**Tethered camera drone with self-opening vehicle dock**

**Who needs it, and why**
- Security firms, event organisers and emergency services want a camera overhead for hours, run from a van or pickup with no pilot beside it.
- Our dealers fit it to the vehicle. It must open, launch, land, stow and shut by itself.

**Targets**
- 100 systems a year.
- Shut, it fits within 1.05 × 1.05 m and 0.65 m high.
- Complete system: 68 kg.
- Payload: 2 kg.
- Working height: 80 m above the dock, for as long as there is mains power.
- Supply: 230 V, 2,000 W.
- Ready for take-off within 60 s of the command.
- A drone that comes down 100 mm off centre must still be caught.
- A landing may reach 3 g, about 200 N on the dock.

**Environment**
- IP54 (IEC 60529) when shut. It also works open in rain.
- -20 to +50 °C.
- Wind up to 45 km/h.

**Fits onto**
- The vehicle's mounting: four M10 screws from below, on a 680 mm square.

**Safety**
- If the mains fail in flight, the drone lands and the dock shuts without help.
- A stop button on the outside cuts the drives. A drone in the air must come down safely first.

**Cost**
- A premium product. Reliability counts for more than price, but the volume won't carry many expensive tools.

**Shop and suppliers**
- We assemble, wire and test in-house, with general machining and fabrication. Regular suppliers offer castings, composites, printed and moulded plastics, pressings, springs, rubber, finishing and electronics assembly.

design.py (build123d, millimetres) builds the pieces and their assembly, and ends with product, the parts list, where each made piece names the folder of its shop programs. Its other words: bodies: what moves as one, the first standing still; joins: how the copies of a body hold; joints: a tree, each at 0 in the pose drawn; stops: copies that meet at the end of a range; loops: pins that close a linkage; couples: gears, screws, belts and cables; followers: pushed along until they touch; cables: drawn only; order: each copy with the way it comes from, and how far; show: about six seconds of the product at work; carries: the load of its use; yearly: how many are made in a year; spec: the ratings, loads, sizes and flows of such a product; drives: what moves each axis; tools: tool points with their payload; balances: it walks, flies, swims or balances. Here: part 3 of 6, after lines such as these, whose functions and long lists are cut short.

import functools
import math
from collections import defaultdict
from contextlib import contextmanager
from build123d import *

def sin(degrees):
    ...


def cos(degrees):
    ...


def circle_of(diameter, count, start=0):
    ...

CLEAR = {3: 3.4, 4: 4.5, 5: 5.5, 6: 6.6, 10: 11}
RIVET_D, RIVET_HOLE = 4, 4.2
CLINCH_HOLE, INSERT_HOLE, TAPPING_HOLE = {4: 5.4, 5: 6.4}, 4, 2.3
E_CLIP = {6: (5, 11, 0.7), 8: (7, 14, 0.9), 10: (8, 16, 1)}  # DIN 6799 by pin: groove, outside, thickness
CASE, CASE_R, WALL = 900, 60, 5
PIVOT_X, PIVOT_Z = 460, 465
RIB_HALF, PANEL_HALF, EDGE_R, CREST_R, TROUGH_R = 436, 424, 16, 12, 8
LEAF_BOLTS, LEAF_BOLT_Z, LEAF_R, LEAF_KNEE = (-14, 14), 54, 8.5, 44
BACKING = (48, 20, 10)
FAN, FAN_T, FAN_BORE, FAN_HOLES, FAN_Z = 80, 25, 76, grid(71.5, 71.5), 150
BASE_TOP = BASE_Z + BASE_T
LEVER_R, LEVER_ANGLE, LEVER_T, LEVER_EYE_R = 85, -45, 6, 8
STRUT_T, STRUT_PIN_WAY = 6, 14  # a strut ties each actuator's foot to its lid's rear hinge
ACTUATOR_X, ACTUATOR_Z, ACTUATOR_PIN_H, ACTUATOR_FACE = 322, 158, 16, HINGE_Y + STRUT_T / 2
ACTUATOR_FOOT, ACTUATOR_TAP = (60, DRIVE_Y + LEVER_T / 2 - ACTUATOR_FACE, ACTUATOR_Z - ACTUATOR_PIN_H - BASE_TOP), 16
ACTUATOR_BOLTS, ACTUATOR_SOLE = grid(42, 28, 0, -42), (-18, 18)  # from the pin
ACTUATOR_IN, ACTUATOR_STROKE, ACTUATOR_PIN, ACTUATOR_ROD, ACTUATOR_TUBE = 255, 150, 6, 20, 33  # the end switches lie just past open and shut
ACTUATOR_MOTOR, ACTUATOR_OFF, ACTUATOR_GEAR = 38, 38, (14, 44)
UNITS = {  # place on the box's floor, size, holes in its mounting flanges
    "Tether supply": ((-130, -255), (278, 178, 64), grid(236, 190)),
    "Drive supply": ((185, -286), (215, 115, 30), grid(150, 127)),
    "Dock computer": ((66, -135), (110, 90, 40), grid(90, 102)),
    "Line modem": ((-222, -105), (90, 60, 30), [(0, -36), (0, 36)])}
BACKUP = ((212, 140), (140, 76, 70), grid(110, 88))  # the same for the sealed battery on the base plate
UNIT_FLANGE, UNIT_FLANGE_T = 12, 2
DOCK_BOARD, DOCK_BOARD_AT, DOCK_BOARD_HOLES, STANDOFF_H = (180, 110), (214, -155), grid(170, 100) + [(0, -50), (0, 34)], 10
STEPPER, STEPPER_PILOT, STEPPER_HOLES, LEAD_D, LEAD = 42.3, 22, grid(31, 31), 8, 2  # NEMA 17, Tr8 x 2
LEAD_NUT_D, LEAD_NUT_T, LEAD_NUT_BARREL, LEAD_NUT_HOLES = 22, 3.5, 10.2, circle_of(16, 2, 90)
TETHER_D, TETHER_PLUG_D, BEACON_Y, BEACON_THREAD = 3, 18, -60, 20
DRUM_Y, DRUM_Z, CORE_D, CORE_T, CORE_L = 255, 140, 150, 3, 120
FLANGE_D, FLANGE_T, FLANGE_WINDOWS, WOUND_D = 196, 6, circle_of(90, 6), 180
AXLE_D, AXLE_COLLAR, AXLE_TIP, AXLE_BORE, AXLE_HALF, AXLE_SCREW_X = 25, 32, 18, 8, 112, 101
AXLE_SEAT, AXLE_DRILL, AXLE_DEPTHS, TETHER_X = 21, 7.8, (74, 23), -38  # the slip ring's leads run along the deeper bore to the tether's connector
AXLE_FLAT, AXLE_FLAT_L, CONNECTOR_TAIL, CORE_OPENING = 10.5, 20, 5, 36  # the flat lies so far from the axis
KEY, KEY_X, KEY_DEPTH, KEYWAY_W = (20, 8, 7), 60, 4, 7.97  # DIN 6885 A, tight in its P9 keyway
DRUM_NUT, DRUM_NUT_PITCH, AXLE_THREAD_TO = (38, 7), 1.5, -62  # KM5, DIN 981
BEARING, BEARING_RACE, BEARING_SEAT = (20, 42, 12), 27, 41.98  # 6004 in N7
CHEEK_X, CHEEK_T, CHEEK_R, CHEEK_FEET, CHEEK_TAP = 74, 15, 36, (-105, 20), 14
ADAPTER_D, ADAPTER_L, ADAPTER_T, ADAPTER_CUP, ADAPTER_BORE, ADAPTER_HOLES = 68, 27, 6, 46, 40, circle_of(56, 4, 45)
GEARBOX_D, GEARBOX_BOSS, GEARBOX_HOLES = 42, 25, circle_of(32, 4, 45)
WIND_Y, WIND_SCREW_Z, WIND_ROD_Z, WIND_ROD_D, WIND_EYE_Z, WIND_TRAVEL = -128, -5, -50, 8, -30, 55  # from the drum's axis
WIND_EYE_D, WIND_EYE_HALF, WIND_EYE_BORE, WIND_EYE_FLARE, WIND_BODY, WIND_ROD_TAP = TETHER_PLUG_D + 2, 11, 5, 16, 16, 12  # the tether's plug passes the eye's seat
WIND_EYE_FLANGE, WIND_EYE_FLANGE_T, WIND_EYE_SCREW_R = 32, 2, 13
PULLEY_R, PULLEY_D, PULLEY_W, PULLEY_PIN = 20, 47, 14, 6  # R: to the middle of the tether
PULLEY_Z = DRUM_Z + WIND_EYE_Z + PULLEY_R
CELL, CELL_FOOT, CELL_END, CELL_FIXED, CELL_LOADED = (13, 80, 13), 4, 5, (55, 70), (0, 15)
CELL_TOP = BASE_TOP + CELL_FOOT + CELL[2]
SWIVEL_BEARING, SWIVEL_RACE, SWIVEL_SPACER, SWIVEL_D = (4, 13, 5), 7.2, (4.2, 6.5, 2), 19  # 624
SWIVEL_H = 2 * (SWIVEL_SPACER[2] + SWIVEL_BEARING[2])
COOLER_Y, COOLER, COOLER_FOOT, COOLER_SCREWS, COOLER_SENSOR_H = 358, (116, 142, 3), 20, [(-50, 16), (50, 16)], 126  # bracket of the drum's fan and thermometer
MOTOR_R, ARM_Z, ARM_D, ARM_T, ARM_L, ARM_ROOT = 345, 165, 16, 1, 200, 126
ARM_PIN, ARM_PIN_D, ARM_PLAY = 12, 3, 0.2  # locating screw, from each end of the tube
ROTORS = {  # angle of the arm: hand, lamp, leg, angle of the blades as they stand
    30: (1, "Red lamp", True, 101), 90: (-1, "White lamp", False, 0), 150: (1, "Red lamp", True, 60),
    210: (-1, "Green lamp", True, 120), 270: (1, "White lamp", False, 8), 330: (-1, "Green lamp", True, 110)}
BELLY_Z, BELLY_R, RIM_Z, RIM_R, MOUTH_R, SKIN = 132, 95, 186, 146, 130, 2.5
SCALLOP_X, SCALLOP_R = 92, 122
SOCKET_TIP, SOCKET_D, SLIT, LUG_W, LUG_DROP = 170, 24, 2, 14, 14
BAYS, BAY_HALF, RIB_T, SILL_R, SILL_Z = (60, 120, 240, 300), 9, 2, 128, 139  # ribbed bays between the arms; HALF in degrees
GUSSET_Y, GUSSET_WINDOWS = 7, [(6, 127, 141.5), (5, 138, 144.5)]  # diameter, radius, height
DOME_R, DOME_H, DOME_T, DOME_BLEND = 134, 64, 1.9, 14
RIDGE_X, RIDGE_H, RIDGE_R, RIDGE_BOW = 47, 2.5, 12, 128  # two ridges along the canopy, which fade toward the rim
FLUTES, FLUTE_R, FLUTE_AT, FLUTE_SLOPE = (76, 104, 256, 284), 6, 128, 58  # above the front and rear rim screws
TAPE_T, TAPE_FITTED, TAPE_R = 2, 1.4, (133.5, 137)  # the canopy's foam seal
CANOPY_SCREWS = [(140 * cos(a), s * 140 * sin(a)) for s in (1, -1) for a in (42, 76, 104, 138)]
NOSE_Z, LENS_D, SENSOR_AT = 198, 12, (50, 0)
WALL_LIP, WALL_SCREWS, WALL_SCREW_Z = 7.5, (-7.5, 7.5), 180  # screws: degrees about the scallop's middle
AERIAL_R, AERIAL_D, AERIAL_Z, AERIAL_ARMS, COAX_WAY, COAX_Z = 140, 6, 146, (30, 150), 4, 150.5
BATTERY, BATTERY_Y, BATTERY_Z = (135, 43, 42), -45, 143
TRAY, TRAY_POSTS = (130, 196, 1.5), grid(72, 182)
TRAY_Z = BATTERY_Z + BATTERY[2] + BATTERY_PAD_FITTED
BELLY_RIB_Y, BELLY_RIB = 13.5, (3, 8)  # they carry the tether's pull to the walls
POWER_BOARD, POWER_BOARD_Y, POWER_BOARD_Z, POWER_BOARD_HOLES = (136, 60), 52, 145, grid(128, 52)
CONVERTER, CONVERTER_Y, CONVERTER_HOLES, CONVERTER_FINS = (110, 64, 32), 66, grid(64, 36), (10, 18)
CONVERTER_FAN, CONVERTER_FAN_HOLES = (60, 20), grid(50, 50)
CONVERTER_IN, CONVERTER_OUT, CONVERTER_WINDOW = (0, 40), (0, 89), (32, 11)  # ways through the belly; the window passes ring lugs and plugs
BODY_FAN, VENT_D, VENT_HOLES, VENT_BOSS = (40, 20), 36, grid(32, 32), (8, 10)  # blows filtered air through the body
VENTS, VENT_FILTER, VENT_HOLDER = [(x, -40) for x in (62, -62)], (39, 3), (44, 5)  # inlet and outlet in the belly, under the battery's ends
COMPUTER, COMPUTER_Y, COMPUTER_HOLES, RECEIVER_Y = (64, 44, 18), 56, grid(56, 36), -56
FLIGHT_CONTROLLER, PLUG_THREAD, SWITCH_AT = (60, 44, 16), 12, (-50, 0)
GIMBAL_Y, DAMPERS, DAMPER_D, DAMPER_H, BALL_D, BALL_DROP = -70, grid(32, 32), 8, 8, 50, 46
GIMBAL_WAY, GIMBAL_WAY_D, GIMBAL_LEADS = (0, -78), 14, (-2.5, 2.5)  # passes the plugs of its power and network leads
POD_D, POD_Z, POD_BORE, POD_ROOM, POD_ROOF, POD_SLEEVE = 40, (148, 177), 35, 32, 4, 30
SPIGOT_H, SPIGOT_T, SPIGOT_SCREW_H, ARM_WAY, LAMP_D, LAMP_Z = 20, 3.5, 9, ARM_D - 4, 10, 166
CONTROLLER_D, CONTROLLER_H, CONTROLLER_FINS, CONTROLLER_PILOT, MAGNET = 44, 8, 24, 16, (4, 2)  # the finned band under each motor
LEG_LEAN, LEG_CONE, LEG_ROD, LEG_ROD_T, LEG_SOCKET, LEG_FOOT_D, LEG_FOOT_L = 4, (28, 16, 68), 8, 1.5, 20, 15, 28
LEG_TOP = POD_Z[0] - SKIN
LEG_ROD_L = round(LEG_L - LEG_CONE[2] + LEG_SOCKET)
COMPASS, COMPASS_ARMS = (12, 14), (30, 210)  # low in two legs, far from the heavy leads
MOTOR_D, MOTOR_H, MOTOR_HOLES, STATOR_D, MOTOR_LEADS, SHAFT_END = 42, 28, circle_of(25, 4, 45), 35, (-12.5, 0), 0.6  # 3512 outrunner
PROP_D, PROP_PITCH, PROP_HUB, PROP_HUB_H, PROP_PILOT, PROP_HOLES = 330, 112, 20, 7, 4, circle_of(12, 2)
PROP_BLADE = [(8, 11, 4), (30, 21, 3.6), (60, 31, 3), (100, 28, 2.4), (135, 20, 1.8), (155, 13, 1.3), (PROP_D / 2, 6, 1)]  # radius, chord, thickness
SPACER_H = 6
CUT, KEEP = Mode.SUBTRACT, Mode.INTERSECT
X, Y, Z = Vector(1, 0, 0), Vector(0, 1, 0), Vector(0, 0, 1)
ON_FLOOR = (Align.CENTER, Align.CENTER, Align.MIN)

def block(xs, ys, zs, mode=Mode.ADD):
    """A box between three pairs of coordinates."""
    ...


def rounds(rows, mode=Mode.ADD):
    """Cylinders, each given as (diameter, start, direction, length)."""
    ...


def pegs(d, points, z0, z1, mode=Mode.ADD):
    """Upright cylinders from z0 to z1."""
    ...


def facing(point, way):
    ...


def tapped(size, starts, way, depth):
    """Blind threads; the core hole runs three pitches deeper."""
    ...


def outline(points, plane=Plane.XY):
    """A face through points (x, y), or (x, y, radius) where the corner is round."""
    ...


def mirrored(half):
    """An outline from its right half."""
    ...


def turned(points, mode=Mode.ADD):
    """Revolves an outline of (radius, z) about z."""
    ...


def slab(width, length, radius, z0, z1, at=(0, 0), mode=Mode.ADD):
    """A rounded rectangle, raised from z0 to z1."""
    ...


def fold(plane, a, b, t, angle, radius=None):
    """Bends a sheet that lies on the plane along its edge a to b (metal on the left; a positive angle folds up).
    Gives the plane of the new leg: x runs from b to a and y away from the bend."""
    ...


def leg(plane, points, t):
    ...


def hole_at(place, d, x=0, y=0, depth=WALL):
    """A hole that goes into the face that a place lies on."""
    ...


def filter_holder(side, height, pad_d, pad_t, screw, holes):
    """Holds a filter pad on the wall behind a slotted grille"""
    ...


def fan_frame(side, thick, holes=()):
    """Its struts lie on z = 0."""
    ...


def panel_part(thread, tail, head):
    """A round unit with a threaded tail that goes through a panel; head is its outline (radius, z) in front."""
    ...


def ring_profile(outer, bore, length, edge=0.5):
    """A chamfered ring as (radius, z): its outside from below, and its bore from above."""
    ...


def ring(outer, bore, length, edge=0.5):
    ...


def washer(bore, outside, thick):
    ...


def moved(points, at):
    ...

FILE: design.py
def make_standoff():
    with BuildPart() as standoff:
        with BuildSketch():
            RegularPolygon(5.5 / 2, 6, major_radius=False)
        extrude(amount=STANDOFF_H)
        pegs(3, [(0, 0)], -6, 0)
        pegs(3, [(0, 0)], STANDOFF_H - 7, STANDOFF_H, CUT)
    return standoff.part


ACTUATOR_FOOT_OUTLINE = mirrored([(ACTUATOR_FOOT[0] / 2, -ACTUATOR_PIN_H - ACTUATOR_FOOT[2], 3), (ACTUATOR_FOOT[0] / 2, -ACTUATOR_PIN_H, 3),
                                  (LEVER_EYE_R + 2, -ACTUATOR_PIN_H, 5.5), (LEVER_EYE_R, LEVER_EYE_R, LEVER_EYE_R - 0.5)])


def make_actuator_foot():
    """Stands on the base plate, with its face z = 0 on the strut; its tab goes into the slot of the actuator's rear eye."""
    length, depth, height = ACTUATOR_FOOT
    with BuildPart() as foot:
        extrude(outline(ACTUATOR_FOOT_OUTLINE), -depth)
        block((-length, length), (-ACTUATOR_PIN_H, length), (LEVER_T - depth, 0), CUT)
        pegs(ACTUATOR_PIN, [(0, 0)], -depth, 0, CUT)
        tapped(6, [(x, y, 0) for x, y in ACTUATOR_BOLTS], -Z, ACTUATOR_TAP)
        tapped(6, [(x, -ACTUATOR_PIN_H - height, -depth / 2) for x in ACTUATOR_SOLE], Y, ACTUATOR_TAP)
    return foot.part


def make_hinge_strut():
    """Leads the actuator's thrust from its foot to the plate behind the rear hinge, past the plastic wall; about the foot's pin."""
    half, x, z, neck = ACTUATOR_FOOT[0] / 2, RIB_HALF - WALL - BACKING[2] - ACTUATOR_X, PIVOT_Z - LEAF_BOLT_Z - ACTUATOR_Z, BACKING[1] / 2
    with BuildPart() as strut:
        with BuildSketch():
            add(outline([(-half, -68, 6), (half + 4, -68, 6), (x - 11, z - neck - 4, 12), (x, z - neck), (x, z + neck), (x - 34, z + neck, 20), (-half, 0, 40)]))
            Circle(STRUT_PIN_WAY / 2, mode=CUT)
            with Locations(*ACTUATOR_BOLTS):
                Circle(CLEAR[6] / 2, mode=CUT)
        extrude(amount=STRUT_T)
    return strut.part


def actuator_eye(z):
    rounds([(ACTUATOR_PIN + 0.1, (0, -20, z), Y, 40)], CUT)
    block((-20, 20), (-LEVER_T / 2 - 0.2, LEVER_T / 2 + 0.2), (z - 12, z + 12), CUT)


def make_actuator_housing():
    """The rear pin is the origin, the rod points to +z and the motor lies at -x."""
    (low, high), top, r = ACTUATOR_GEAR, ACTUATOR_IN - 17, ACTUATOR_ROD / 2
    with BuildPart() as housing:
        slab(ACTUATOR_OFF + ACTUATOR_MOTOR + 6, ACTUATOR_MOTOR + 6, 21, low, high, (-ACTUATOR_OFF / 2, 0))
        block((-r, r), (-r, r), (0, low))
        rounds([(2 * r, (0, -r, 0), Y, 2 * r), (ACTUATOR_TUBE, (0, 0, high), Z, top - high), (ACTUATOR_TUBE + 3, (0, 0, top - 14), Z, 14),
                (ACTUATOR_MOTOR - 4, (-ACTUATOR_OFF, 0, high), Z, 58)])
        pegs(ACTUATOR_ROD + 0.2, [(0, 0)], high - 2, top, CUT)
        actuator_eye(0)
    return housing.part


def make_actuator_rod():
    with BuildPart() as rod:
        pegs(ACTUATOR_ROD, [(0, 0)], ACTUATOR_GEAR[1], ACTUATOR_IN + ACTUATOR_ROD / 2)
        chamfer(rod.edges().group_by(Axis.Z)[-1], 2)
        actuator_eye(ACTUATOR_IN)
    return rod.part


# ---------------------------------------------------------------- winch
def make_drum_core():
    with BuildPart() as core:
        pegs(CORE_D, [(0, 0)], -CORE_L / 2, CORE_L / 2)
        pegs(CORE_D - 2 * CORE_T, [(0, 0)], -CORE_L / 2, CORE_L / 2, CUT)
        rounds([(CORE_OPENING, (0, 0, TETHER_X), -X, CORE_D)], CUT)  # way in to the tether's connector
    return core.part


KEYWAY_TO = AXLE_D / 2 - KEY_DEPTH + KEY[2] + 0.3


def make_drum_flange():
    with BuildPart() as flange:
        pegs(FLANGE_D, [(0, 0)], 0, FLANGE_T)
        pegs(34, FLANGE_WINDOWS, 0, FLANGE_T, CUT)
        pegs(AXLE_D + 0.3, [(0, 0)], 0, FLANGE_T, CUT)
        block((-KEYWAY_TO, 0), (-KEY[1] / 2 - 0.05, KEY[1] / 2 + 0.05), (0, FLANGE_T), CUT)
    return flange.part


def make_tether_coil():
    with BuildPart() as coil:
        turned([(CORE_D / 2, -CORE_L / 2 + 1), (WOUND_D / 2, -CORE_L / 2 + 1, 2), (WOUND_D / 2, CORE_L / 2 - 1, 2), (CORE_D / 2, CORE_L / 2 - 1)])
    return coil.part


DRUM_END = CORE_L / 2 + FLANGE_T


def axle_profile():
    """The drum's axle (radius, z) from the slip ring's end to the motor's."""
    tip, journal, r = AXLE_TIP / 2, BEARING[0] / 2 + 0.005, AXLE_D / 2
    end = [(tip - 0.5, AXLE_HALF), (tip, AXLE_HALF - 0.5), (tip, CHEEK_X + BEARING[2] + 1), (journal, CHEEK_X + BEARING[2]), (journal, CHEEK_X), (r - 0.5, CHEEK_X), (r, CHEEK_X - 0.5)]
    return [(x, -z) for x, z in end] + [(r, DRUM_END), (AXLE_COLLAR / 2, DRUM_END), (AXLE_COLLAR / 2, CHEEK_X - 2), (r, CHEEK_X - 2)] + end[::-1]


def make_drum_axle():
    with BuildPart() as axle:
        turned([(0, -AXLE_HALF), *axle_profile(), (0, AXLE_HALF)])
        rounds([(d, Z * way * AXLE_HALF, Z * -way, length) for way, depth in zip((-1, 1), AXLE_DEPTHS) for d, length in ((AXLE_BORE, AXLE_SEAT), (AXLE_DRILL, depth))], CUT)
        with BuildSketch(Plane((KEY_DEPTH - AXLE_D / 2, 0, KEY_X), Z, -X)):
            SlotOverall(KEY[0], KEYWAY_W)
        extrude(amount=10, mode=CUT)
        block((-AXLE_D, -AXLE_FLAT), (-AXLE_D, AXLE_D), (TETHER_X - AXLE_FLAT_L / 2, TETHER_X + AXLE_FLAT_L / 2), CUT)
        rounds([(PLUG_THREAD - 1, (0, 0, TETHER_X), -X, AXLE_D), (PLUG_THREAD, (-AXLE_FLAT, 0, TETHER_X), X, CONNECTOR_TAIL + 2), *[(5, (0, 0, way * AXLE_SCREW_X), -X, AXLE_D) for way in (1, -1)]], CUT)
    return axle.part


def make_key():
    with BuildPart() as key:
        with BuildSketch():
            SlotOverall(*KEY[:2])
        extrude(amount=KEY[2])
    return key.part


def make_drum_nut():
    d, height = DRUM_NUT
    with BuildPart() as nut:
        turned([(AXLE_D / 2, 0), (d / 2, 0), (d / 2, height - 1.7), (d / 2 - 3, height), (AXLE_D / 2, height)])
        with PolarLocations(d / 2, 4):
            Box(4, 5, height, align=ON_FLOOR, mode=CUT)
    return nut.part


CHEEK_SOLE = BASE_TOP - DRUM_Z
CHEEK_OUTLINE = [(WIND_Y - 24, CHEEK_SOLE, 2), (CHEEK_R, CHEEK_SOLE, 2), (CHEEK_R, CHEEK_R, CHEEK_R - 1), (-25, CHEEK_R, 30), (-60, WIND_SCREW_Z + 24, 30), (WIND_Y - 24, WIND_SCREW_Z + 24, 6)]
CHEEK_WINDOW = (-68, -22, 52, 48, 10)


def make_winch_cheek():
    """About the drum's axis: x is the product's y, and y is height."""
    x, y, width, height, radius = CHEEK_WINDOW
    with BuildPart() as cheek:
        extrude(outline(CHEEK_OUTLINE), CHEEK_T)
        slab(width, height, radius, 0, CHEEK_T, (x, y), CUT)
        rounds([(d, (x, y, 0), Z, CHEEK_T) for d, points in ((BEARING_SEAT, [(0, 0)]), (4, ADAPTER_HOLES), (STEPPER_PILOT + 0.2, [(WIND_Y, WIND_SCREW_Z)]),
                (CLEAR[3], moved(STEPPER_HOLES, (WIND_Y, WIND_SCREW_Z))), (CLEAR[4], [(WIND_Y, WIND_ROD_Z)])) for x, y in points], CUT)
        tapped(6, [(x, CHEEK_SOLE, CHEEK_T / 2) for x in CHEEK_FEET], Y, CHEEK_TAP)
    return cheek.part


def adapter_profile():
    """Outside (from the spigot up) and bore (from the top down); the spigot bears on the bearing's outer ring."""
    spigot, low = BEARING_SEAT / 2 - 0.03, BEARING[2] - CHEEK_T
    return ([(spigot - 0.3, low), (spigot, low + 0.3), (spigot, 0), (ADAPTER_D / 2, 0), (ADAPTER_D / 2, ADAPTER_T), (ADAPTER_CUP / 2, ADAPTER_T), (ADAPTER_CUP / 2, ADAPTER_L - 0.5), (ADAPTER_CUP / 2 - 0.5, ADAPTER_L)],
            [(GEARBOX_BOSS / 2 + 0.05, ADAPTER_L), (GEARBOX_BOSS / 2 + 0.05, ADAPTER_L - ADAPTER_T), (ADAPTER_BORE / 2, ADAPTER_L - ADAPTER_T), (ADAPTER_BORE / 2, low)])


def make_winch_adapter():
    """Carries the gear motor on one cheek and the slip ring on the other."""
    outside, bore = adapter_profile()
    with BuildPart() as adapter:
        turned(outside + bore)
        pegs(CLEAR[4], ADAPTER_HOLES, 0, ADAPTER_T, CUT)
        pegs(CLEAR[4], GEARBOX_HOLES, ADAPTER_L - ADAPTER_T, ADAPTER_L, CUT)
        rounds([(8, (0, 0, AXLE_SCREW_X - CHEEK_X - CHEEK_T), Y, ADAPTER_D)], CUT)  # way in to the set screw
    return adapter.part


def flanged_unit(lengths):
    """A round unit behind the gearbox's face (z = 0), as steps of (diameter, length)."""
    with BuildPart() as unit:
        pegs(GEARBOX_BOSS, [(0, 0)], 0, 2.5)
        z = 0
        for d, length in lengths:
            pegs(d, [(0, 0)], z - length, z)
            z -= length
        pegs(4, GEARBOX_HOLES, -8, 0, CUT)
        pegs(AXLE_BORE + 0.06, [(0, 0)], -12, 2.5, CUT)
    return unit.part


def unit_shaft(bore=0):
    with BuildPart() as shaft:
        pegs(AXLE_BORE - 0.02, [(0, 0)], -11.9, 22)
        block((-5, 5), (AXLE_BORE / 2 - 1, 5), (6, 22), CUT)
        if bore:
            pegs(bore, [(0, 0)], -12, 22, CUT)
    return shaft.part


def make_cooler_bracket():
    """Holds a fan and a thermometer behind the drum; y is height, and its face z = 0 looks at the coil."""
    (width, height, t), fan = COOLER, (0, DRUM_Z - BASE_TOP)
    with BuildPart() as bracket:
        leg(Plane.XY, mirrored([(width / 2, 2 * t), (FAN / 2 + 4, fan[1] + FAN / 2 + 4, 10), (14, height, 10)]), t)
        foot = fold(Plane.XY, (-width / 2, 2 * t), (width / 2, 2 * t), t, 90)
        leg(foot, [(0, 0), (width, 0), (width, COOLER_FOOT, 5), (0, COOLER_FOOT, 5)], t)
        rounds([*[(d, (x, y, 0), Z, t) for d, points in ((FAN_BORE, [fan]), (CLEAR[4], moved(FAN_HOLES, fan)), (LENS_D + 0.4, [(0, COOLER_SENSOR_H)])) for x, y in points],
                *[(CLEAR[4], (x, 0, z), Y, t) for x, z in COOLER_SCREWS]], CUT)
    return bracket.part


def make_wind_rod():
    with BuildPart() as rod:
        turned([(0, -CHEEK_X), *[(x, z - CHEEK_X) for x, z in ring_profile(WIND_ROD_D, 0, 2 * CHEEK_X)[0]], (0, CHEEK_X)])
        tapped(4, [(0, 0, CHEEK_X)], -Z, WIND_ROD_TAP)
        tapped(4, [(0, 0, -CHEEK_X)], Z, WIND_ROD_TAP)
    return rod.part


def make_wind_carriage():
    """In the cheeks' frame, about the lead screw's upright; the ends of its long boss stop on the cheeks."""
    half, reach, side = WIND_BODY / 2, CHEEK_X - WIND_TRAVEL, WIND_EYE_HALF - 1
    with BuildPart() as carriage:
        slab(2 * side, WIND_SCREW_Z - WIND_ROD_Z + 21, 8, -half, half, (0, (WIND_SCREW_Z + WIND_ROD_Z + 5) / 2))
        pegs(16, [(0, WIND_ROD_Z)], -reach, reach)
        rounds([(WIND_EYE_D + 5, (-side, WIND_EYE_Z, 0), X, 2 * side)])
        rounds([(WIND_ROD_D + 0.3, (0, WIND_ROD_Z, -reach), Z, 2 * reach), (LEAD_NUT_BARREL + 0.3, (0, WIND_SCREW_Z, -half), Z, WIND_BODY), (WIND_EYE_D + 0.2, (-20, WIND_EYE_Z, 0), X, 40),
                (TAPPING_HOLE, (-side, WIND_EYE_Z + WIND_EYE_SCREW_R, 0), X, side),
                *[(TAPPING_HOLE, (x, WIND_SCREW_Z + y, -half), Z, WIND_BODY) for x, y in LEAD_NUT_HOLES]], CUT)
    return carriage.part


def make_wind_eye():
    """Bell-mouthed at both ends, so that the tether bends gently whichever way it runs. Its slot goes over the threaded tether;
    the carriage then shuts the slot, and the screw in it keeps it on top."""
    r, mouth = WIND_EYE_D / 2, WIND_EYE_BORE / 2 + WIND_EYE_FLARE - math.sqrt(WIND_EYE_FLARE ** 2 - WIND_EYE_HALF ** 2)
    rim, seat = WIND_EYE_FLANGE / 2, WIND_EYE_HALF - WIND_EYE_FLANGE_T
    with BuildPart() as eye:
        with BuildSketch(Plane.XZ):
            with BuildLine():
                ThreePointArc((mouth, -WIND_EYE_HALF), (WIND_EYE_BORE / 2, 0), (mouth, WIND_EYE_HALF))
                Polyline((mouth, WIND_EYE_HALF), (rim, WIND_EYE_HALF), (rim, seat), (r, seat), (r, -WIND_EYE_HALF), (mouth, -WIND_EYE_HALF))
            make_face()
        revolve(axis=Axis.Z)
        block((0, rim), (-CLEAR[3] / 2, CLEAR[3] / 2), (-WIND_EYE_HALF, WIND_EYE_HALF), CUT)
    return eye.part


def make_load_cell():
    """Beam cell that reads the tether's pull; the origin is under the swivel."""
    width, length, height = CELL
    with BuildPart() as cell:
        block((-width / 2, width / 2), (-CELL_END, length - CELL_END), (CELL_FOOT, CELL_FOOT + height))
        block((-width / 2, width / 2), (CELL_FIXED[0] - CELL_END, length - CELL_END), (0, CELL_FOOT))
        rounds([(9, (-width, y, CELL_FOOT + height / 2), X, 2 * width) for y in (31.5, 38.5)], CUT)
        pegs(5, [(0, y) for y in CELL_FIXED], 0, 20, CUT)
        pegs(4, [(0, y) for y in CELL_LOADED], 0, 20, CUT)
    return cell.part


def make_pulley_fork():
    """Swivels about the tether's upright run, so that the pulley faces the wind eye; its floor and back keep a slack tether in the groove."""
    axis, half, back, gap = PULLEY_Z - CELL_TOP, ACTUATOR_ROD / 2, -SWIVEL_D / 2, SWIVEL_SPACER[2]
    _, seat, width = SWIVEL_BEARING
    with BuildPart() as fork:
        extrude(outline([(back, gap, 1), (PULLEY_R + 4, gap, 6), (PULLEY_R + 9, axis + 8, 7), (back, axis + 8, 7)], Plane.YZ), half, both=True)
        block((-PULLEY_W / 2 - 0.3, PULLEY_W / 2 + 0.3), (PULLEY_R - PULLEY_D / 2 - 0.6, PULLEY_D), (SWIVEL_H, 2 * axis), CUT)
        rounds([(PULLEY_PIN + 0.1, (-half, PULLEY_R, axis), X, 2 * half), (seat - 3, (0, 0, 0), Z, SWIVEL_H),
                (seat + 0.3, (0, 0, gap), Z, width), (seat + 0.3, (0, 0, SWIVEL_H - width), Z, 2 * axis)], CUT)
    return fork.part


PULLEY_GROOVE, PULLEY_ROOT = (2.5, 5.5), 2 * PULLEY_R - TETHER_D  # floor, mouth


def make_pulley():
    with BuildPart() as pulley:
        add(ring(PULLEY_D, PULLEY_PIN + 0.1, PULLEY_W, 0.4))
        flank = [(d / 2, width / 2) for d, width in zip((PULLEY_ROOT, PULLEY_D, 2 * PULLEY_D), (*PULLEY_GROOVE, PULLEY_GROOVE[1]))]
        turned([(r, PULLEY_W / 2 - z) for r, z in flank] + [(r, PULLEY_W / 2 + z) for r, z in reversed(flank)], CUT)
    return pulley.part


# ---------------------------------------------------------------- standard parts
HEADS = {"ISO4762": {3: (5.5, 3), 4: (7, 4), 5: (8.5, 5), 6: (10, 6), 10: (16, 10)}, "ISO7380": {3: (5.7, 1.65), 4: (7.6, 2.2), 5: (9.5, 2.75), 6: (10.5, 3.3)},
         "ISO10642": {4: (8.96, 2.48)}, "TAPPING": {2.9: (5.5, 2.4)}}
LOCK_NUTS = {3: (5.5, 4), 4: (7, 5), 5: (8, 6.2)}
PANEL_NUTS = {12: (15, 3, 1), 16: (20, 4, 1), 20: (24, 4, 1.5), 24: (29, 4, 1.5)}  # flats, height, pitch


def make_screw(standard, d, length):
    (head, high), r = HEADS[standard][d], d / 2
    shank = [(0, -length), (r - d / 8, -length), (r, d / 8 - length)]
    top = {"ISO4762": [(r, 0), (head / 2, 0), (head / 2, high * 0.9), (head / 2 - high / 10, high)], "ISO10642": [(r, -high), (head / 2, 0)]}.get(
        standard, [(r, 0), (head / 2, 0), (head / 2, high * 0.2), (head * 0.4, high * 0.65), (head / 4, high)])
    with BuildPart() as screw:
        turned([*shank, *top, (0, top[-1][1])])
        with BuildSketch(Plane.XY.offset(top[-1][1])):
            RegularPolygon(d * (0.4 if standard == "ISO4762" else 0.3), 6, major_radius=False)
        extrude(amount=-high * 0.6, mode=CUT)
    return screw.part


def make_set_screw():
    with BuildPart() as screw:
        turned([(0, -5), (1.9, -5), (2.5, -4.4), (2.5, 0), (1.3, 0), (1.3, -2), (0, -2)])
    return screw.part


def make_nut(d, flats, height):
    with BuildPart() as nut:
        with BuildSketch():
            RegularPolygon(flats / 2, 6, major_radius=False)
        extrude(amount=height)
        turned([(d / 2, 0), (flats / 2, 0), (flats * 0.6, height / 10), (flats * 0.6, height * 0.8), (flats * 0.45, height), (d / 2, height)], KEEP)
    return nut.part


def make_rivet(grip):
    """Blind rivet with a dome head, as set."""
    r = RIVET_D / 2
    with BuildPart() as rivet:
        turned([(1.2, 1.7), (2.7, 1.4), (4.2, 0.6), (4.2, 0), (r, 0), (r, -grip), (3, -grip), (3, -grip - 1.6), (2.1, -grip - 4), (0, -grip - 4), (0, 0.5), (1.2, 0.5)])
    return rivet.part


def make_e_clip(d):
    groove, outer, thick = E_CLIP[d]
    with BuildPart() as clip:
        pegs(outer, [(0, 0)], 0, thick)
        pegs(groove, [(0, 0)], 0, thick, CUT)
        block((0, outer), (-groove * 0.42, groove * 0.42), (0, thick), CUT)
    return clip.part


def make_sleeve(bore, steps):
    """Clinch nuts and threaded inserts, as (diameter, from, to)."""
    with BuildPart() as sleeve:
        for d, z0, z1 in steps:
            pegs(d, [(0, 0)], z0, z1)
        pegs(bore, [(0, 0)], -10, 10, CUT)
    return sleeve.part

# ---------------------------------------------------------------- aircraft
DOME_SPHERE = (DOME_R ** 2 + DOME_H ** 2) / 2 / DOME_H - 12


def dome(inset, foot=RIM_Z):
    """The canopy's outside as a solid, or its inside: a spherical cap that blends into a flat rim."""
    rim, top, sphere = RIM_Z + DOME_T, RIM_Z + DOME_H, DOME_SPHERE
    centre = top - sphere
    blend = math.sqrt((sphere + DOME_BLEND) ** 2 - (rim + DOME_BLEND - centre) ** 2)
    share = (sphere - inset) / (sphere + DOME_BLEND)
    meet = (blend * share, centre + (rim + DOME_BLEND - centre) * share)
    with BuildPart() as cap:
        with BuildSketch(Plane.XZ):
            with BuildLine():
                RadiusArc((0, top - inset), meet, sphere - inset)
                RadiusArc(meet, (blend, rim - inset), -DOME_BLEND - inset)
                Polyline((blend, rim - inset), (RIM_R + inset, rim - inset), (RIM_R + inset, foot), (0, foot), (0, top - inset))
            make_face()
        revolve(axis=Axis.Z)
    return cap.part


def ridged_dome(inset, foot=RIM_Z):
    """The dome with its two ridges and the flutes above its rim."""
    crown = RIM_Z + DOME_H - DOME_SPHERE + math.sqrt((DOME_SPHERE + RIDGE_H - RIDGE_R) ** 2 - RIDGE_X ** 2)
    bow, r = Axis((0, 0, crown - RIDGE_BOW), X), FLUTE_R + inset
    ridge = Solid.revolve(Plane.XZ * Pos(0, crown) * Face(Wire.make_circle(RIDGE_R - inset)).rotate(Axis.Z, 270), 90, bow).rotate(bow, -45)
    flute = Solid.revolve(outline([(0, -r), (r, -r, r - 0.5), (r, 40), (0, 40)], Plane.XZ), 360, Axis.Z).rotate(Axis.Y, FLUTE_SLOPE - 90).translate((FLUTE_AT, 0, RIM_Z + DOME_T + FLUTE_R + 1))
    with BuildPart() as cap:
        add(dome(inset, foot))
        add([ridge.translate(X * way * RIDGE_X) for way in (1, -1)])
        add([flute.rotate(Axis.Z, angle) for angle in FLUTES], mode=CUT)
    return cap.part


SCALLOPS = [(way * (SCALLOP_X + SCALLOP_R), 0) for way in (1, -1)]


def make_canopy():
    with BuildPart() as canopy:
        add(ridged_dome(0))
        add(ridged_dome(DOME_T, RIM_Z - 5), mode=CUT)
        pegs(2 * SCALLOP_R, SCALLOPS, RIM_Z, RIM_Z + DOME_H, CUT)
        pegs(CLEAR[3], CANOPY_SCREWS, RIM_Z, RIM_Z + 8, CUT)
    return canopy.part


@functools.cache
def make_canopy_seal():
    """A loop of foam tape under the canopy's edge, along the rim and over both end walls"""
    with BuildSketch(Plane.XY.offset(RIM_Z - 3)) as loop:
        with BuildSketch(mode=Mode.PRIVATE) as inside:
            Circle(TAPE_R[0])
            with Locations(*SCALLOPS):
                Circle(SCALLOP_R + SKIN, mode=CUT)
        Circle(TAPE_R[1])
        with Locations(*SCALLOPS):
            Circle(SCALLOP_R, mode=CUT)
        add(inside.sketch, mode=CUT)
    with BuildPart() as seal:
        extrude(loop.sketch, DOME_H + 3)
        add(dome(DOME_T + TAPE_FITTED - TAPE_T, RIM_Z - 5), mode=KEEP)
        add(dome(DOME_T + TAPE_FITTED, RIM_Z - 5), mode=CUT)
    return seal.part


WALL_PLACES = [Pos(*SCALLOPS[0], WALL_SCREW_Z) * Rot(0, 0, angle) * Plane((-SCALLOP_R, 0, 0), Y, X).location for angle in WALL_SCREWS]


def make_end_wall():
    """Shuts a scallop of the canopy and carries a camera; its lip is screwed behind the airframe's wall."""
    back = SCALLOP_R + SKIN
    with BuildPart() as lip:
        pegs(2 * (back + WALL_LIP), SCALLOPS[:1], WALL_SCREW_Z - 5, RIM_Z + 3)
        pegs(2 * back, SCALLOPS[:1], WALL_SCREW_Z - 5, RIM_Z, CUT)
        block((0, RIM_R), (-24, 24), (BELLY_Z, NOSE_Z), KEEP)
    with BuildPart() as wall:
        pegs(2 * back, SCALLOPS[:1], RIM_Z, RIM_Z + DOME_H)
        add(dome(DOME_T + TAPE_FITTED, RIM_Z - 5), mode=KEEP)
        pegs(2 * MOUTH_R, [(0, 0)], RIM_Z, RIM_Z + DOME_H, KEEP)
        add(lip.part)
        pegs(2 * SCALLOP_R, SCALLOPS[:1], BELLY_Z, RIM_Z + DOME_H, CUT)
        rounds([(LENS_D + 8, (SCALLOP_X - 6, 0, NOSE_Z), X, 8)])
        rounds([(LENS_D + 0.4, (SCALLOP_X - 10, 0, NOSE_Z), X, 20), *[hole_at(place, TAPPING_HOLE, depth=SKIN + WALL_LIP + 1) for place in WALL_PLACES]], CUT)
    return wall.part


def clamp_lugs(x):
    """Lugs under a tube's seat that runs along x; a screw draws them shut."""
    block((x - 6, x + 6), (-LUG_W / 2, LUG_W / 2), (ARM_Z - LUG_DROP - 5, ARM_Z))


def clamp_cuts(x, slit, pin):
    return [Solid.make_box(slit[1] - slit[0], SLIT, 30, Plane((slit[0], -SLIT / 2, ARM_Z - 30))),
            Solid.make_cylinder(CLEAR[3] / 2, 2 * LUG_W, Plane((x, -LUG_W, ARM_Z - LUG_DROP), z_dir=Y)),
            Solid.make_cylinder(TAPPING_HOLE / 2, 20, Plane((pin, 0, ARM_Z)))]


PIN_SEAT_Z = ARM_Z + 14.5
SOCKET_CLAMP, SOCKET_PIN = SOCKET_TIP - 6, SOCKET_TIP - 8
POD_CLAMP = -POD_D / 2 - POD_SLEEVE + 6
POD_PIN = ARM_ROOT + ARM_L - ARM_PIN - MOTOR_R
VENT_SCREWS = [at for vent in VENTS for at in moved(VENT_HOLES, vent)]


def make_airframe():
    """A scalloped bowl with six pointed arm sockets on pierced gussets, and ribbed bays between them."""
    def bowl(inset, top):
        return [(0, BELLY_Z + inset), (BELLY_R + 16 - inset / 3, BELLY_Z + inset, 36 - inset), (RIM_R - inset, RIM_Z - 14 + inset / 3, 12 - inset), (RIM_R - inset, top), (0, top)]

    def round_arms(pieces):
        return [piece.rotate(Axis.Z, angle) for angle in ROTORS for piece in pieces]

    with BuildPart() as socket:
        for x, width, height in ((100, 72, 40), (128, 46, 35), (SOCKET_TIP - 14, SOCKET_D, SOCKET_D)):
            with BuildSketch(Plane.YZ.offset(x)):
                with Locations((0, ARM_Z)):
                    Ellipse(width / 2 + 0.5, height / 2 + 0.4)
        loft()
        rounds([(SOCKET_D, (SOCKET_TIP - 20, 0, ARM_Z), X, 20)])
        clamp_lugs(SOCKET_CLAMP)
        pegs(9, [(SOCKET_PIN, 0)], ARM_Z, PIN_SEAT_Z)
        for way in (1, -1):
            with BuildSketch(Plane.XZ.offset(way * GUSSET_Y)):
                add(outline([(BELLY_R + 9, BELLY_Z + 2), (138, BELLY_Z + 4, 30), (SOCKET_TIP - 15, ARM_Z - 8), (BELLY_R + 9, ARM_Z - 8)]))
                for d, r, z in GUSSET_WINDOWS:
                    with Locations((r, z)):
                        Circle(d / 2, mode=CUT)
            extrude(amount=RIB_T / 2, both=True)
    with BuildPart() as bay:
        post = outline([(BELLY_R, SILL_Z + 1), (SILL_R - 1, SILL_Z + 1), (RIM_R - 1, ARM_Z - 6, 12), (RIM_R - 1, RIM_Z - 6), (BELLY_R, RIM_Z - 6)], Plane.XZ.offset(RIB_T / 2))
        add([Solid.extrude(post, Y * RIB_T).rotate(Axis.Z, way * BAY_HALF) for way in (1, -1)])
        panel = [(BELLY_R, SILL_Z + 6), (SILL_R - 3, SILL_Z + 6), (RIM_R - 2, ARM_Z + 2), (BELLY_R, ARM_Z + 2)]
        stringer = [(BELLY_R, ARM_Z - RIB_T / 2), (RIM_R - 1.5, ARM_Z - RIB_T / 2), (RIM_R - 1.5, ARM_Z + RIB_T / 2), (BELLY_R, ARM_Z + RIB_T / 2)]
        sill = [(BELLY_R, SILL_Z), (SILL_R, SILL_Z, 1), (SILL_R, SILL_Z + 3, 1), (BELLY_R, SILL_Z + 3)]
        for section, start, end in ((panel, 2 - BAY_HALF, BAY_HALF - 2), (stringer, BAY_HALF, 26), (stringer, -26, -BAY_HALF), (sill, -27, 27)):
            add(Solid.revolve(outline(section, Plane.XZ), end - start, Axis.Z).rotate(Axis.Z, start))
    with BuildPart() as room:
        turned(bowl(SKIN, RIM_Z - 3))
        pegs(2 * MOUTH_R, [(0, 0)], RIM_Z - 4, RIM_Z + 1)
        pegs(2 * (SCALLOP_R + SKIN), SCALLOPS, BELLY_Z, RIM_Z + 1, CUT)
        add(round_arms([Solid.make_cylinder(SOCKET_D / 2, 40, Plane((ARM_ROOT - 4, 0, ARM_Z), z_dir=X))]), mode=CUT)
        pegs(9, CANOPY_SCREWS, RIM_Z - 10, RIM_Z, CUT)
    floor, (length, width, _) = BELLY_Z + 1, BATTERY
    board = [(x, y + POWER_BOARD_Y) for x, y in POWER_BOARD_HOLES]
    aerials = [(AERIAL_R * cos(a), AERIAL_R * sin(a)) for a in AERIAL_ARMS]
    with BuildPart() as frame:
        turned(bowl(0, RIM_Z))
        add([bay.part.rotate(Axis.Z, angle) for angle in BAYS])
        pegs(2 * SCALLOP_R, SCALLOPS, BELLY_Z, RIM_Z + DOME_H, CUT)
        add(round_arms([socket.part.solid()]))
        add([Solid.make_box(AERIAL_R - SILL_R + 10, 8, 8, Plane((SILL_R - 10, -4, AERIAL_Z))).rotate(Axis.Z, angle) for angle in AERIAL_ARMS])
        add(room.part, mode=CUT)
        add(make_canopy_seal(), mode=CUT)
        # vents, ribs, battery cradle, posts and bosses
        pegs(VENT_D, VENTS, BELLY_Z - 1, BELLY_Z + SKIN + 1, CUT)
        block([x + math.copysign(VENT_D / 2 + 1, x) for x, _ in VENTS], (BATTERY_Y - 2, BATTERY_Y + 2), (floor, BATTERY_Z))
        pegs(VENT_BOSS[0], VENT_SCREWS, floor, BELLY_Z + VENT_BOSS[1])
        for y in (-BELLY_RIB_Y, BELLY_RIB_Y):
            block((-SCALLOP_X + 1, SCALLOP_X - 1), (y - BELLY_RIB[0] / 2, y + BELLY_RIB[0] / 2), (floor + 1, BELLY_Z + SKIN + BELLY_RIB[1]))
        for x in (-45, 45):
            block((x - 2, x + 2), (BATTERY_Y - width / 2 - 3, BATTERY_Y + width / 2 + 3), (floor, BATTERY_Z + 25))
        block((-length / 2 - 3, length / 2 + 3), (BATTERY_Y - 2, BATTERY_Y + 2), (floor, BATTERY_Z + 25))
        block((-length / 2 - 0.3, length / 2 + 0.3), (BATTERY_Y - width / 2 - 0.3, BATTERY_Y + width / 2 + 0.3), (BATTERY_Z, TRAY_Z), CUT)
        rounds([*[(9, (x, y, floor + 1), Z, TRAY_Z - floor - 1) for x, y in TRAY_POSTS], *[(7, (x, y, floor + 1), Z, POWER_BOARD_Z - floor - 1) for x, y in board],
                *[(11, (x, y, AERIAL_Z), Z, 8) for x, y in aerials]])
        add(round_arms([Solid.make_cylinder((ARM_D + ARM_PLAY) / 2, 60, Plane((ARM_ROOT, 0, ARM_Z), z_dir=X)), Solid.make_cylinder(ARM_D / 2 - 2, 20, Plane((ARM_ROOT - 10, 0, ARM_Z), z_dir=X)),
                        *clamp_cuts(SOCKET_CLAMP, (SOCKET_TIP - 22, SOCKET_TIP + 1), SOCKET_PIN)]), mode=CUT)
        slab(*CONVERTER_WINDOW, 4, BELLY_Z - 1, BELLY_Z + SKIN + 1, CONVERTER_OUT, CUT)
        belly = [(PLUG_THREAD + 0.4, [(0, 0), SWITCH_AT]), (LENS_D + 0.4, [SENSOR_AT]), (GIMBAL_WAY_D, [GIMBAL_WAY]), (9, [CONVERTER_IN]),
                 (CLEAR[3], [(x, y + GIMBAL_Y) for x, y in DAMPERS] + [(x, y + CONVERTER_Y) for x, y in CONVERTER_HOLES])]
        rounds([*[(d, (x, y, BELLY_Z - 1), Z, SKIN + 1.5) for d, points in belly for x, y in points],
                *[hole_at(Rot(0, 0, turn) * place * Pos(0, 0, 1), CLEAR[3], depth=SKIN + 2) for turn in (0, 180) for place in WALL_PLACES],
                *[(TAPPING_HOLE, (x, y, TRAY_Z), -Z, 10) for x, y in TRAY_POSTS], *[(TAPPING_HOLE, (x, y, POWER_BOARD_Z), -Z, 9) for x, y in board],
                *[(COAX_WAY, (x, y, COAX_Z), Vector(-x, -y), 24) for x, y in aerials],
                *[(INSERT_HOLE, (x, y, BELLY_Z), Z, 8) for x, y in VENT_SCREWS],
                *[(INSERT_HOLE, (x, y, RIM_Z), -Z, 8) for x, y in CANOPY_SCREWS], *[(AERIAL_D + 0.2, (x, y, AERIAL_Z), Z, 7) for x, y in aerials]], CUT)
    return frame.part


ARM_HOLES = (SOCKET_PIN - ARM_ROOT, ARM_L - ARM_PIN)


def make_arm():
    with BuildPart() as arm:
        rounds([(ARM_D, (0, 0, 0), X, ARM_L)])
        rounds([(ARM_D - 2 * ARM_T, (0, 0, 0), X, ARM_L), *[(ARM_PIN_D, (x, 0, 0), Z, ARM_D) for x in ARM_HOLES]], CUT)
    return arm.part


POD_SCREW_Z, POD_SEAT_Y = POD_Z[0] + SPIGOT_SCREW_H, POD_D / 2 + 0.5


def make_motor_pod():
    """About the motor's axis, with the arm toward -x; the speed controller's pilot and leads go through its roof."""
    low, top, tip = *POD_Z, -POD_D / 2 - POD_SLEEVE
    with BuildPart() as pod:
        pegs(POD_D, [(0, 0)], low, top)
        chamfer(pod.edges().group_by(Axis.Z)[-1], 1)
        rounds([(SOCKET_D - 2, (tip, 0, ARM_Z), X, POD_SLEEVE + 8), (LAMP_D + 5, (0, 0, LAMP_Z), X, POD_D / 2 + 1), (8, (0, -POD_SEAT_Y, POD_SCREW_Z), Y, 2 * POD_SEAT_Y)])
        slab(POD_SLEEVE - 4, LUG_W, 3, ARM_Z, PIN_SEAT_Z, (tip + POD_SLEEVE / 2 - 2, 0))
        clamp_lugs(POD_CLAMP)
        turned([(0, low), (POD_BORE / 2 + 0.5, low), (POD_BORE / 2, low + 0.5), (POD_BORE / 2, low + SPIGOT_H + 1), (POD_ROOM / 2, low + SPIGOT_H + 2.5),
                (POD_ROOM / 2, top - POD_ROOF), (0, top - POD_ROOF)], CUT)
        rounds([(ARM_D + ARM_PLAY, (ARM_ROOT + ARM_L - MOTOR_R, 0, ARM_Z), -X, 40), (ARM_WAY, (0, 0, ARM_Z), -X, POD_D), (LAMP_D + 0.2, (0, 0, LAMP_Z), X, POD_D),
                (CLEAR[3], (0, -POD_D, POD_SCREW_Z), Y, 2 * POD_D), *[(d, (x, y, top), -Z, POD_ROOF) for d, points in ((CLEAR[3], MOTOR_HOLES), (CONTROLLER_PILOT + 0.4, [(0, 0)])) for x, y in points]], CUT)
        add(clamp_cuts(POD_CLAMP, (tip - 1, tip + 22), POD_PIN), mode=CUT)
    return pod.part


def pod_closure():
    """The spigot and flange that close a pod from below. The deep spigot bears a leg's side load, two screws keep it in, and its notches pass the arm's cable and the lamp."""
    low, top, r = POD_Z[0], POD_Z[0] + SPIGOT_H, POD_BORE / 2 - 0.15
    turned([(0, LEG_TOP), (POD_D / 2, LEG_TOP, 2), (POD_D / 2, low), (r, low), (r, top - 0.5), (r - 0.5, top), (r - SPIGOT_T, top), (r - SPIGOT_T, low), (0, low)])
    for way in (1, -1):
        slab(7, 8, 2, low, POD_SCREW_Z + 4, (0, way * (r - 5)))
    extrude(outline(mirrored([(ARM_WAY / 2, ARM_Z - ARM_WAY / 2, 3), (ARM_WAY / 2, top + 1)]), Plane.YZ), POD_D, both=True, mode=CUT)
    rounds([(TAPPING_HOLE, (0, -POD_D, POD_SCREW_Z), Y, 2 * POD_D)], CUT)


def make_pod_cap():
    with BuildPart() as cap:
        pod_closure()
        pegs(3, [(0, 0)], LEG_TOP, POD_Z[0], CUT)  # drain
    return cap.part


LEG_PLACE = Pos(0, 0, LEG_TOP) * Rot(0, LEG_LEAN, 0)  # the legs lean inward
LEG_FLOOR = LEG_PLACE * Pos(0, 0, LEG_SOCKET + 2 - LEG_CONE[2])  # of the room in a leg


def make_leg_housing():
    upper, lower, length = LEG_CONE
    with BuildPart() as housing:
        pod_closure()
        with Locations(LEG_PLACE * Pos(0, 0, -length)):
            Cone(lower / 2, upper / 2, length + 1.2, align=ON_FLOOR)
            Cylinder(LEG_ROD / 2 + 0.1, LEG_SOCKET, align=ON_FLOOR, mode=CUT)
        with Locations(LEG_FLOOR):
            Cone(lower / 2 + (upper - lower) / 2 * LEG_SOCKET / length - SKIN, upper / 2 - SKIN, length - LEG_SOCKET + 2, align=ON_FLOOR, mode=CUT)
        rounds([hole_at(LEG_FLOOR * facing((0, upper / 2, 2), Y), 2.5, depth=upper / 2)], CUT)  # drain
    return housing.part


def make_leg_rod():
    with BuildPart() as rod:
        pegs(LEG_ROD, [(0, 0)], -LEG_ROD_L, 0)
        pegs(LEG_ROD - 2 * LEG_ROD_T, [(0, 0)], -LEG_ROD_L, 0, CUT)
    return rod.part


def make_leg_foot():
    """Polyethylene glide, about the middle of its round end: it slides down a flap and over the deck."""
    r = LEG_FOOT_D / 2
    with BuildPart() as foot:
        Sphere(r)
        Cone(r, r - 1, LEG_FOOT_L - r, align=ON_FLOOR)
        pegs(LEG_ROD - 0.08, [(0, 0)], 0, LEG_FOOT_L, CUT)
    return foot.part


def make_compass():
    """Its flat looks along the arm."""
    d, height = COMPASS
    with BuildPart() as compass:
        turned([(0, 0), (d / 2, 0), (d / 2, height, 1), (0, height)])
        block((d / 2 - 1, d), (-d, d), (0, height), CUT)
    return compass.part


def make_lamp():
    with BuildPart() as lamp:
        turned([(0, -6), (LAMP_D / 2, -6), (LAMP_D / 2, 0), (LAMP_D / 2 + 2, 0), (LAMP_D / 2 + 2, 5, 4.5), (0, 5)])
    return lamp.part


def make_speed_controller():
    """Potted in a finned case that stands in the downwash; its encoder reads the magnet on the motor's shaft through the floor of the recess."""
    with BuildPart() as controller:
        pegs(CONTROLLER_D, [(0, 0)], 0, CONTROLLER_H)
        with PolarLocations(CONTROLLER_D / 2, CONTROLLER_FINS):
            Box(8, 2.5, CONTROLLER_H, align=ON_FLOOR, mode=CUT)
        pegs(CONTROLLER_PILOT, [(0, 0)], -2, 0)
        pegs(CLEAR[3], MOTOR_HOLES, 0, CONTROLLER_H, CUT)
        pegs(2 * MAGNET[0], [(0, 0)], CONTROLLER_H - MAGNET[1], CONTROLLER_H, CUT)
    return controller.part


def make_shaft_magnet():
    with BuildPart() as magnet:
        pegs(MAGNET[0], [(0, 0)], 0, MAGNET[1])
    return magnet.part


def make_motor_base():
    with BuildPart() as base:
        pegs(MOTOR_D - 2, [(0, 0)], 0, 5)
        pegs(9, circle_of(27, 4), 0, 5, CUT)
        pegs(14, [(0, 0)], 0, MOTOR_H - 9)  # the tube that holds both bearings
        pegs(3, MOTOR_HOLES, 0, 5, CUT)
        pegs(PROP_PILOT + 0.06, [(0, 0)], 0, MOTOR_H, CUT)
        pegs(9, [(0, 0)], 0, 1.5, CUT)
    return base.part


def make_motor_stator():
    with BuildPart() as stator:
        pegs(STATOR_D, [(0, 0)], 7, 19)
        pegs(STATOR_D - 3, [(0, 0)], 6, MOTOR_H - 8)
        pegs(14, [(0, 0)], 0, MOTOR_H, CUT)
        with PolarLocations(15, 12):
            Box(10, 1.4, 2 * MOTOR_H, mode=CUT)  # twelve slots
    return stator.part


def make_motor_bell():
    r, gap = MOTOR_D / 2, STATOR_D / 2 + 0.3
    with BuildPart() as bell:
        turned([(0, SHAFT_END), (3.5, SHAFT_END), (3.5, 1.4), (PROP_PILOT / 2, 1.4), (PROP_PILOT / 2, MOTOR_H - 8.9), (5, MOTOR_H - 8.9), (5, MOTOR_H - 7), (9, MOTOR_H - 7), (9, MOTOR_H - 4.5), (gap, MOTOR_H - 6),
                (gap, 5.5), (r, 5.5), (r, MOTOR_H - 5), (r - 4, MOTOR_H - 2), (PROP_HUB / 2, MOTOR_H - 1), (PROP_HUB / 2, MOTOR_H), (PROP_PILOT / 2, MOTOR_H),
                (PROP_PILOT / 2, MOTOR_H + SPACER_H + PROP_HUB_H - 1), (0, MOTOR_H + SPACER_H + PROP_HUB_H - 1)])
        pegs(6, circle_of(28, 6, 30), MOTOR_H - 7, MOTOR_H, CUT)  # air windows between six spokes
        pegs(3, PROP_HOLES, MOTOR_H - 6, MOTOR_H, CUT)
    return bell.part


def make_propeller_spacer():
    with BuildPart() as spacer:
        add(ring(PROP_HUB, PROP_PILOT + 0.1, SPACER_H, 0.3))
        pegs(CLEAR[3], PROP_HOLES, 0, SPACER_H, CUT)
    return spacer.part


def propeller(hand):
    """Two blades of even pitch; hand 1 turns anticlockwise, seen from above."""
    def section(r, chord, thick):
        twist = min(math.degrees(math.atan(PROP_PITCH / (2 * math.pi * r))), 0.8 * r)
        at = lambda along, up: (r, hand * (along * cos(twist) - up * sin(twist)), PROP_HUB_H / 2 + along * sin(twist) + up * cos(twist))
        nose, tail = at(chord / 2, 0), at(-chord / 2, 0)
        return Wire([Edge.make_three_point_arc(nose, at(0, thick * 0.7), tail), Edge.make_three_point_arc(tail, at(0, -thick * 0.3), nose)])

    blade = Solid.make_loft([section(*row) for row in PROP_BLADE])
    with BuildPart() as prop:
        pegs(PROP_HUB, [(0, 0)], 0, PROP_HUB_H)
        add([blade, blade.rotate(Axis.Z, 180)])
        rounds([(d, (x, y, -1), Z, PROP_HUB_H + 2) for d, points in ((PROP_PILOT + 0.1, [(0, 0)]), (3.2, PROP_HOLES)) for x, y in points], CUT)
    return prop.part


TRAY_WINDOWS = [(way * 46, 0, 20, 90) for way in (1, -1)] + [(0, 86, 24, 12)]


def make_avionics_tray():
    with BuildPart() as tray:
        slab(*TRAY[:2], 10, 0, TRAY[2])
        for x, y, width, length in TRAY_WINDOWS:
            slab(width, length, 5, 0, TRAY[2], (x, y), CUT)
        pegs(CLEAR[3], TRAY_POSTS + [(x, y + COMPUTER_Y) for x, y in COMPUTER_HOLES], 0, TRAY[2], CUT)
    return tray.part


def boxed_unit(size, radius, holes=(), thread=3, depth=6, fins=0):
    """A bought unit in a case that stands on z = 0, with tapped holes underneath and fins on top."""
    length, width, height = size
    with BuildPart() as unit:
        slab(length, width, radius, 0, height)
        if fins:
            with Locations((0, 0, height)):
                with GridLocations(length / (fins + 1), 0, fins, 1):
                    Box(length / (fins + 1) / 2, width + 2, height * 0.6, mode=CUT)
        if holes:
            pegs(thread, holes, 0, depth, CUT)
    return unit.part


def dock_unit(name):
    """Its flanges are screwed down from above."""
    _, (length, width, height), holes = UNITS.get(name, BACKUP)
    with BuildPart() as unit:
        add(boxed_unit((length, width, height), 2, fins=9 if name == "Dock computer" else 0))
        slab(length - 8, width + 2 * UNIT_FLANGE, 4, 0, UNIT_FLANGE_T)
        pegs(CLEAR[4], holes, 0, UNIT_FLANGE_T, CUT)
    return unit.part


def make_converter():
    """A fan blows into the middle of its long fins, and the air leaves at both ends."""
    (length, width, height), (count, deep) = CONVERTER, CONVERTER_FINS
    with BuildPart() as converter:
        add(boxed_unit(CONVERTER, 4, CONVERTER_HOLES))
        with Locations((0, 0, height - deep)):
            with GridLocations(0, (width - 2) / count, 1, count):
                Box(length, 4.6, deep, align=ON_FLOOR, mode=CUT)
        pegs(8, CONVERTER_FAN_HOLES, height - deep, height)
        pegs(4, CONVERTER_FAN_HOLES, height - 12, height, CUT)
    return converter.part


def make_converter_fan():
    """With a guard moulded on its intake."""
    with BuildPart() as fan:
        add([fan_frame(*CONVERTER_FAN, CONVERTER_FAN_HOLES), *[washer(d - 3, d, 2) for d in (48, 36)]])
    return fan.part


def make_body_fan():
    return fan_frame(*BODY_FAN, VENT_HOLES)


def make_vent_holder():
    return filter_holder(*VENT_HOLDER, *VENT_FILTER, 3, VENT_HOLES)


def make_receiver():
    with BuildPart() as puck:
        turned([(0, 0), (24, 0), (24, 14, 6), (0, 14)])
    return puck.part


def make_aerial():
    with BuildPart() as aerial:
        turned([(0, 6), (AERIAL_D / 2, 6), (AERIAL_D / 2, 0), (4, 0), (4, -12), (2.8, -16), (2.5, -66, 2), (0, -66)])
    return aerial.part


def make_lens_module():
    return panel_part(LENS_D, 16, [(8, 0), (8, 5), (5, 5), (5, 4), (0, 4)])


def tether_plug(tail):
    """Grips the tether's aramid member and passes its cores on."""
    return panel_part(PLUG_THREAD, tail, [(TETHER_PLUG_D / 2, 0), (TETHER_PLUG_D / 2, 6), (7.5, 6), (7.5, 18), (4, 30), (0, 30)])


def make_main_switch():
    return panel_part(PLUG_THREAD, 18, [(8, 0), (8, 3), (5, 3), (5, 6, 1.5), (0, 6)])


def make_belly_grommet():
    r = GIMBAL_WAY_D / 2 + 0.2
    with BuildPart() as grommet:
        turned([(0, -SKIN - 2), (r - 1, -SKIN - 2), (r, -SKIN - 0.5), (r, 0), (r + 2, 0), (r + 2, 1.5, 1), (0, 1.5)])
        pegs(3, [(x, 0) for x in GIMBAL_LEADS], -SKIN - 2, 1.5, CUT)
    return grommet.part


def make_damper():
    """Rubber mount with an M3 stud below and a tapped hole above."""
    with BuildPart() as damper:
        turned([(0, -DAMPER_H - 3), (1.5, -DAMPER_H - 3), (1.5, -DAMPER_H), (DAMPER_D / 2, -DAMPER_H), (DAMPER_D / 2, 0), (1.5, 0), (1.5, -4.5), (0, -4.5)])
    return damper.part


def make_gimbal_base():
    with BuildPart() as base:
        slab(42, 42, 5, -4, 0)
        pegs(34, [(0, 0)], -11, 0)
        pegs(3, DAMPERS, -4, 0, CUT)
        pegs(10.06, [(0, 0)], -11, -2, CUT)
        pegs(14, [(0, 0)], -5, -2, CUT)
    return base.part


def make_gimbal_yoke():
    r = BALL_D / 2
    with BuildPart() as yoke:
        turned([(0, -19), (17, -19), (17, -11.05), (5, -11.05), (5, -4.95), (6.9, -4.95), (6.9, -2.05), (0, -2.05)])
        extrude(outline([(-r - 6, -BALL_DROP), (-r - 1, -BALL_DROP), (-r - 1, -19, 5), (r + 1, -19, 5), (r + 1, -BALL_DROP), (r + 6, -BALL_DROP), (r + 6, -14, 10), (-r - 6, -14, 10)], Plane.XZ), 10, both=True)
        rounds([(26, (way * (r + 1), 0, -BALL_DROP), X * way, 6) for way in (1, -1)])
        rounds([(8.06, (-r - 5, 0, -BALL_DROP), X, 2 * r + 10)], CUT)
    return yoke.part


def make_camera_ball():
    """Day and thermal camera, looking toward -y."""
    r = BALL_D / 2
    with BuildPart() as ball:
        Sphere(r)
        block((-r, r), (-r - 1, 7 - r), (-r, r), CUT)
        rounds([(8, (-r - 4.95, 0, 0), X, 2 * r + 9.9)])
        rounds([(d, (x, 6 - r, 0), Y, 3) for d, x in ((17, -6), (10, 10))], CUT)
    return ball.part
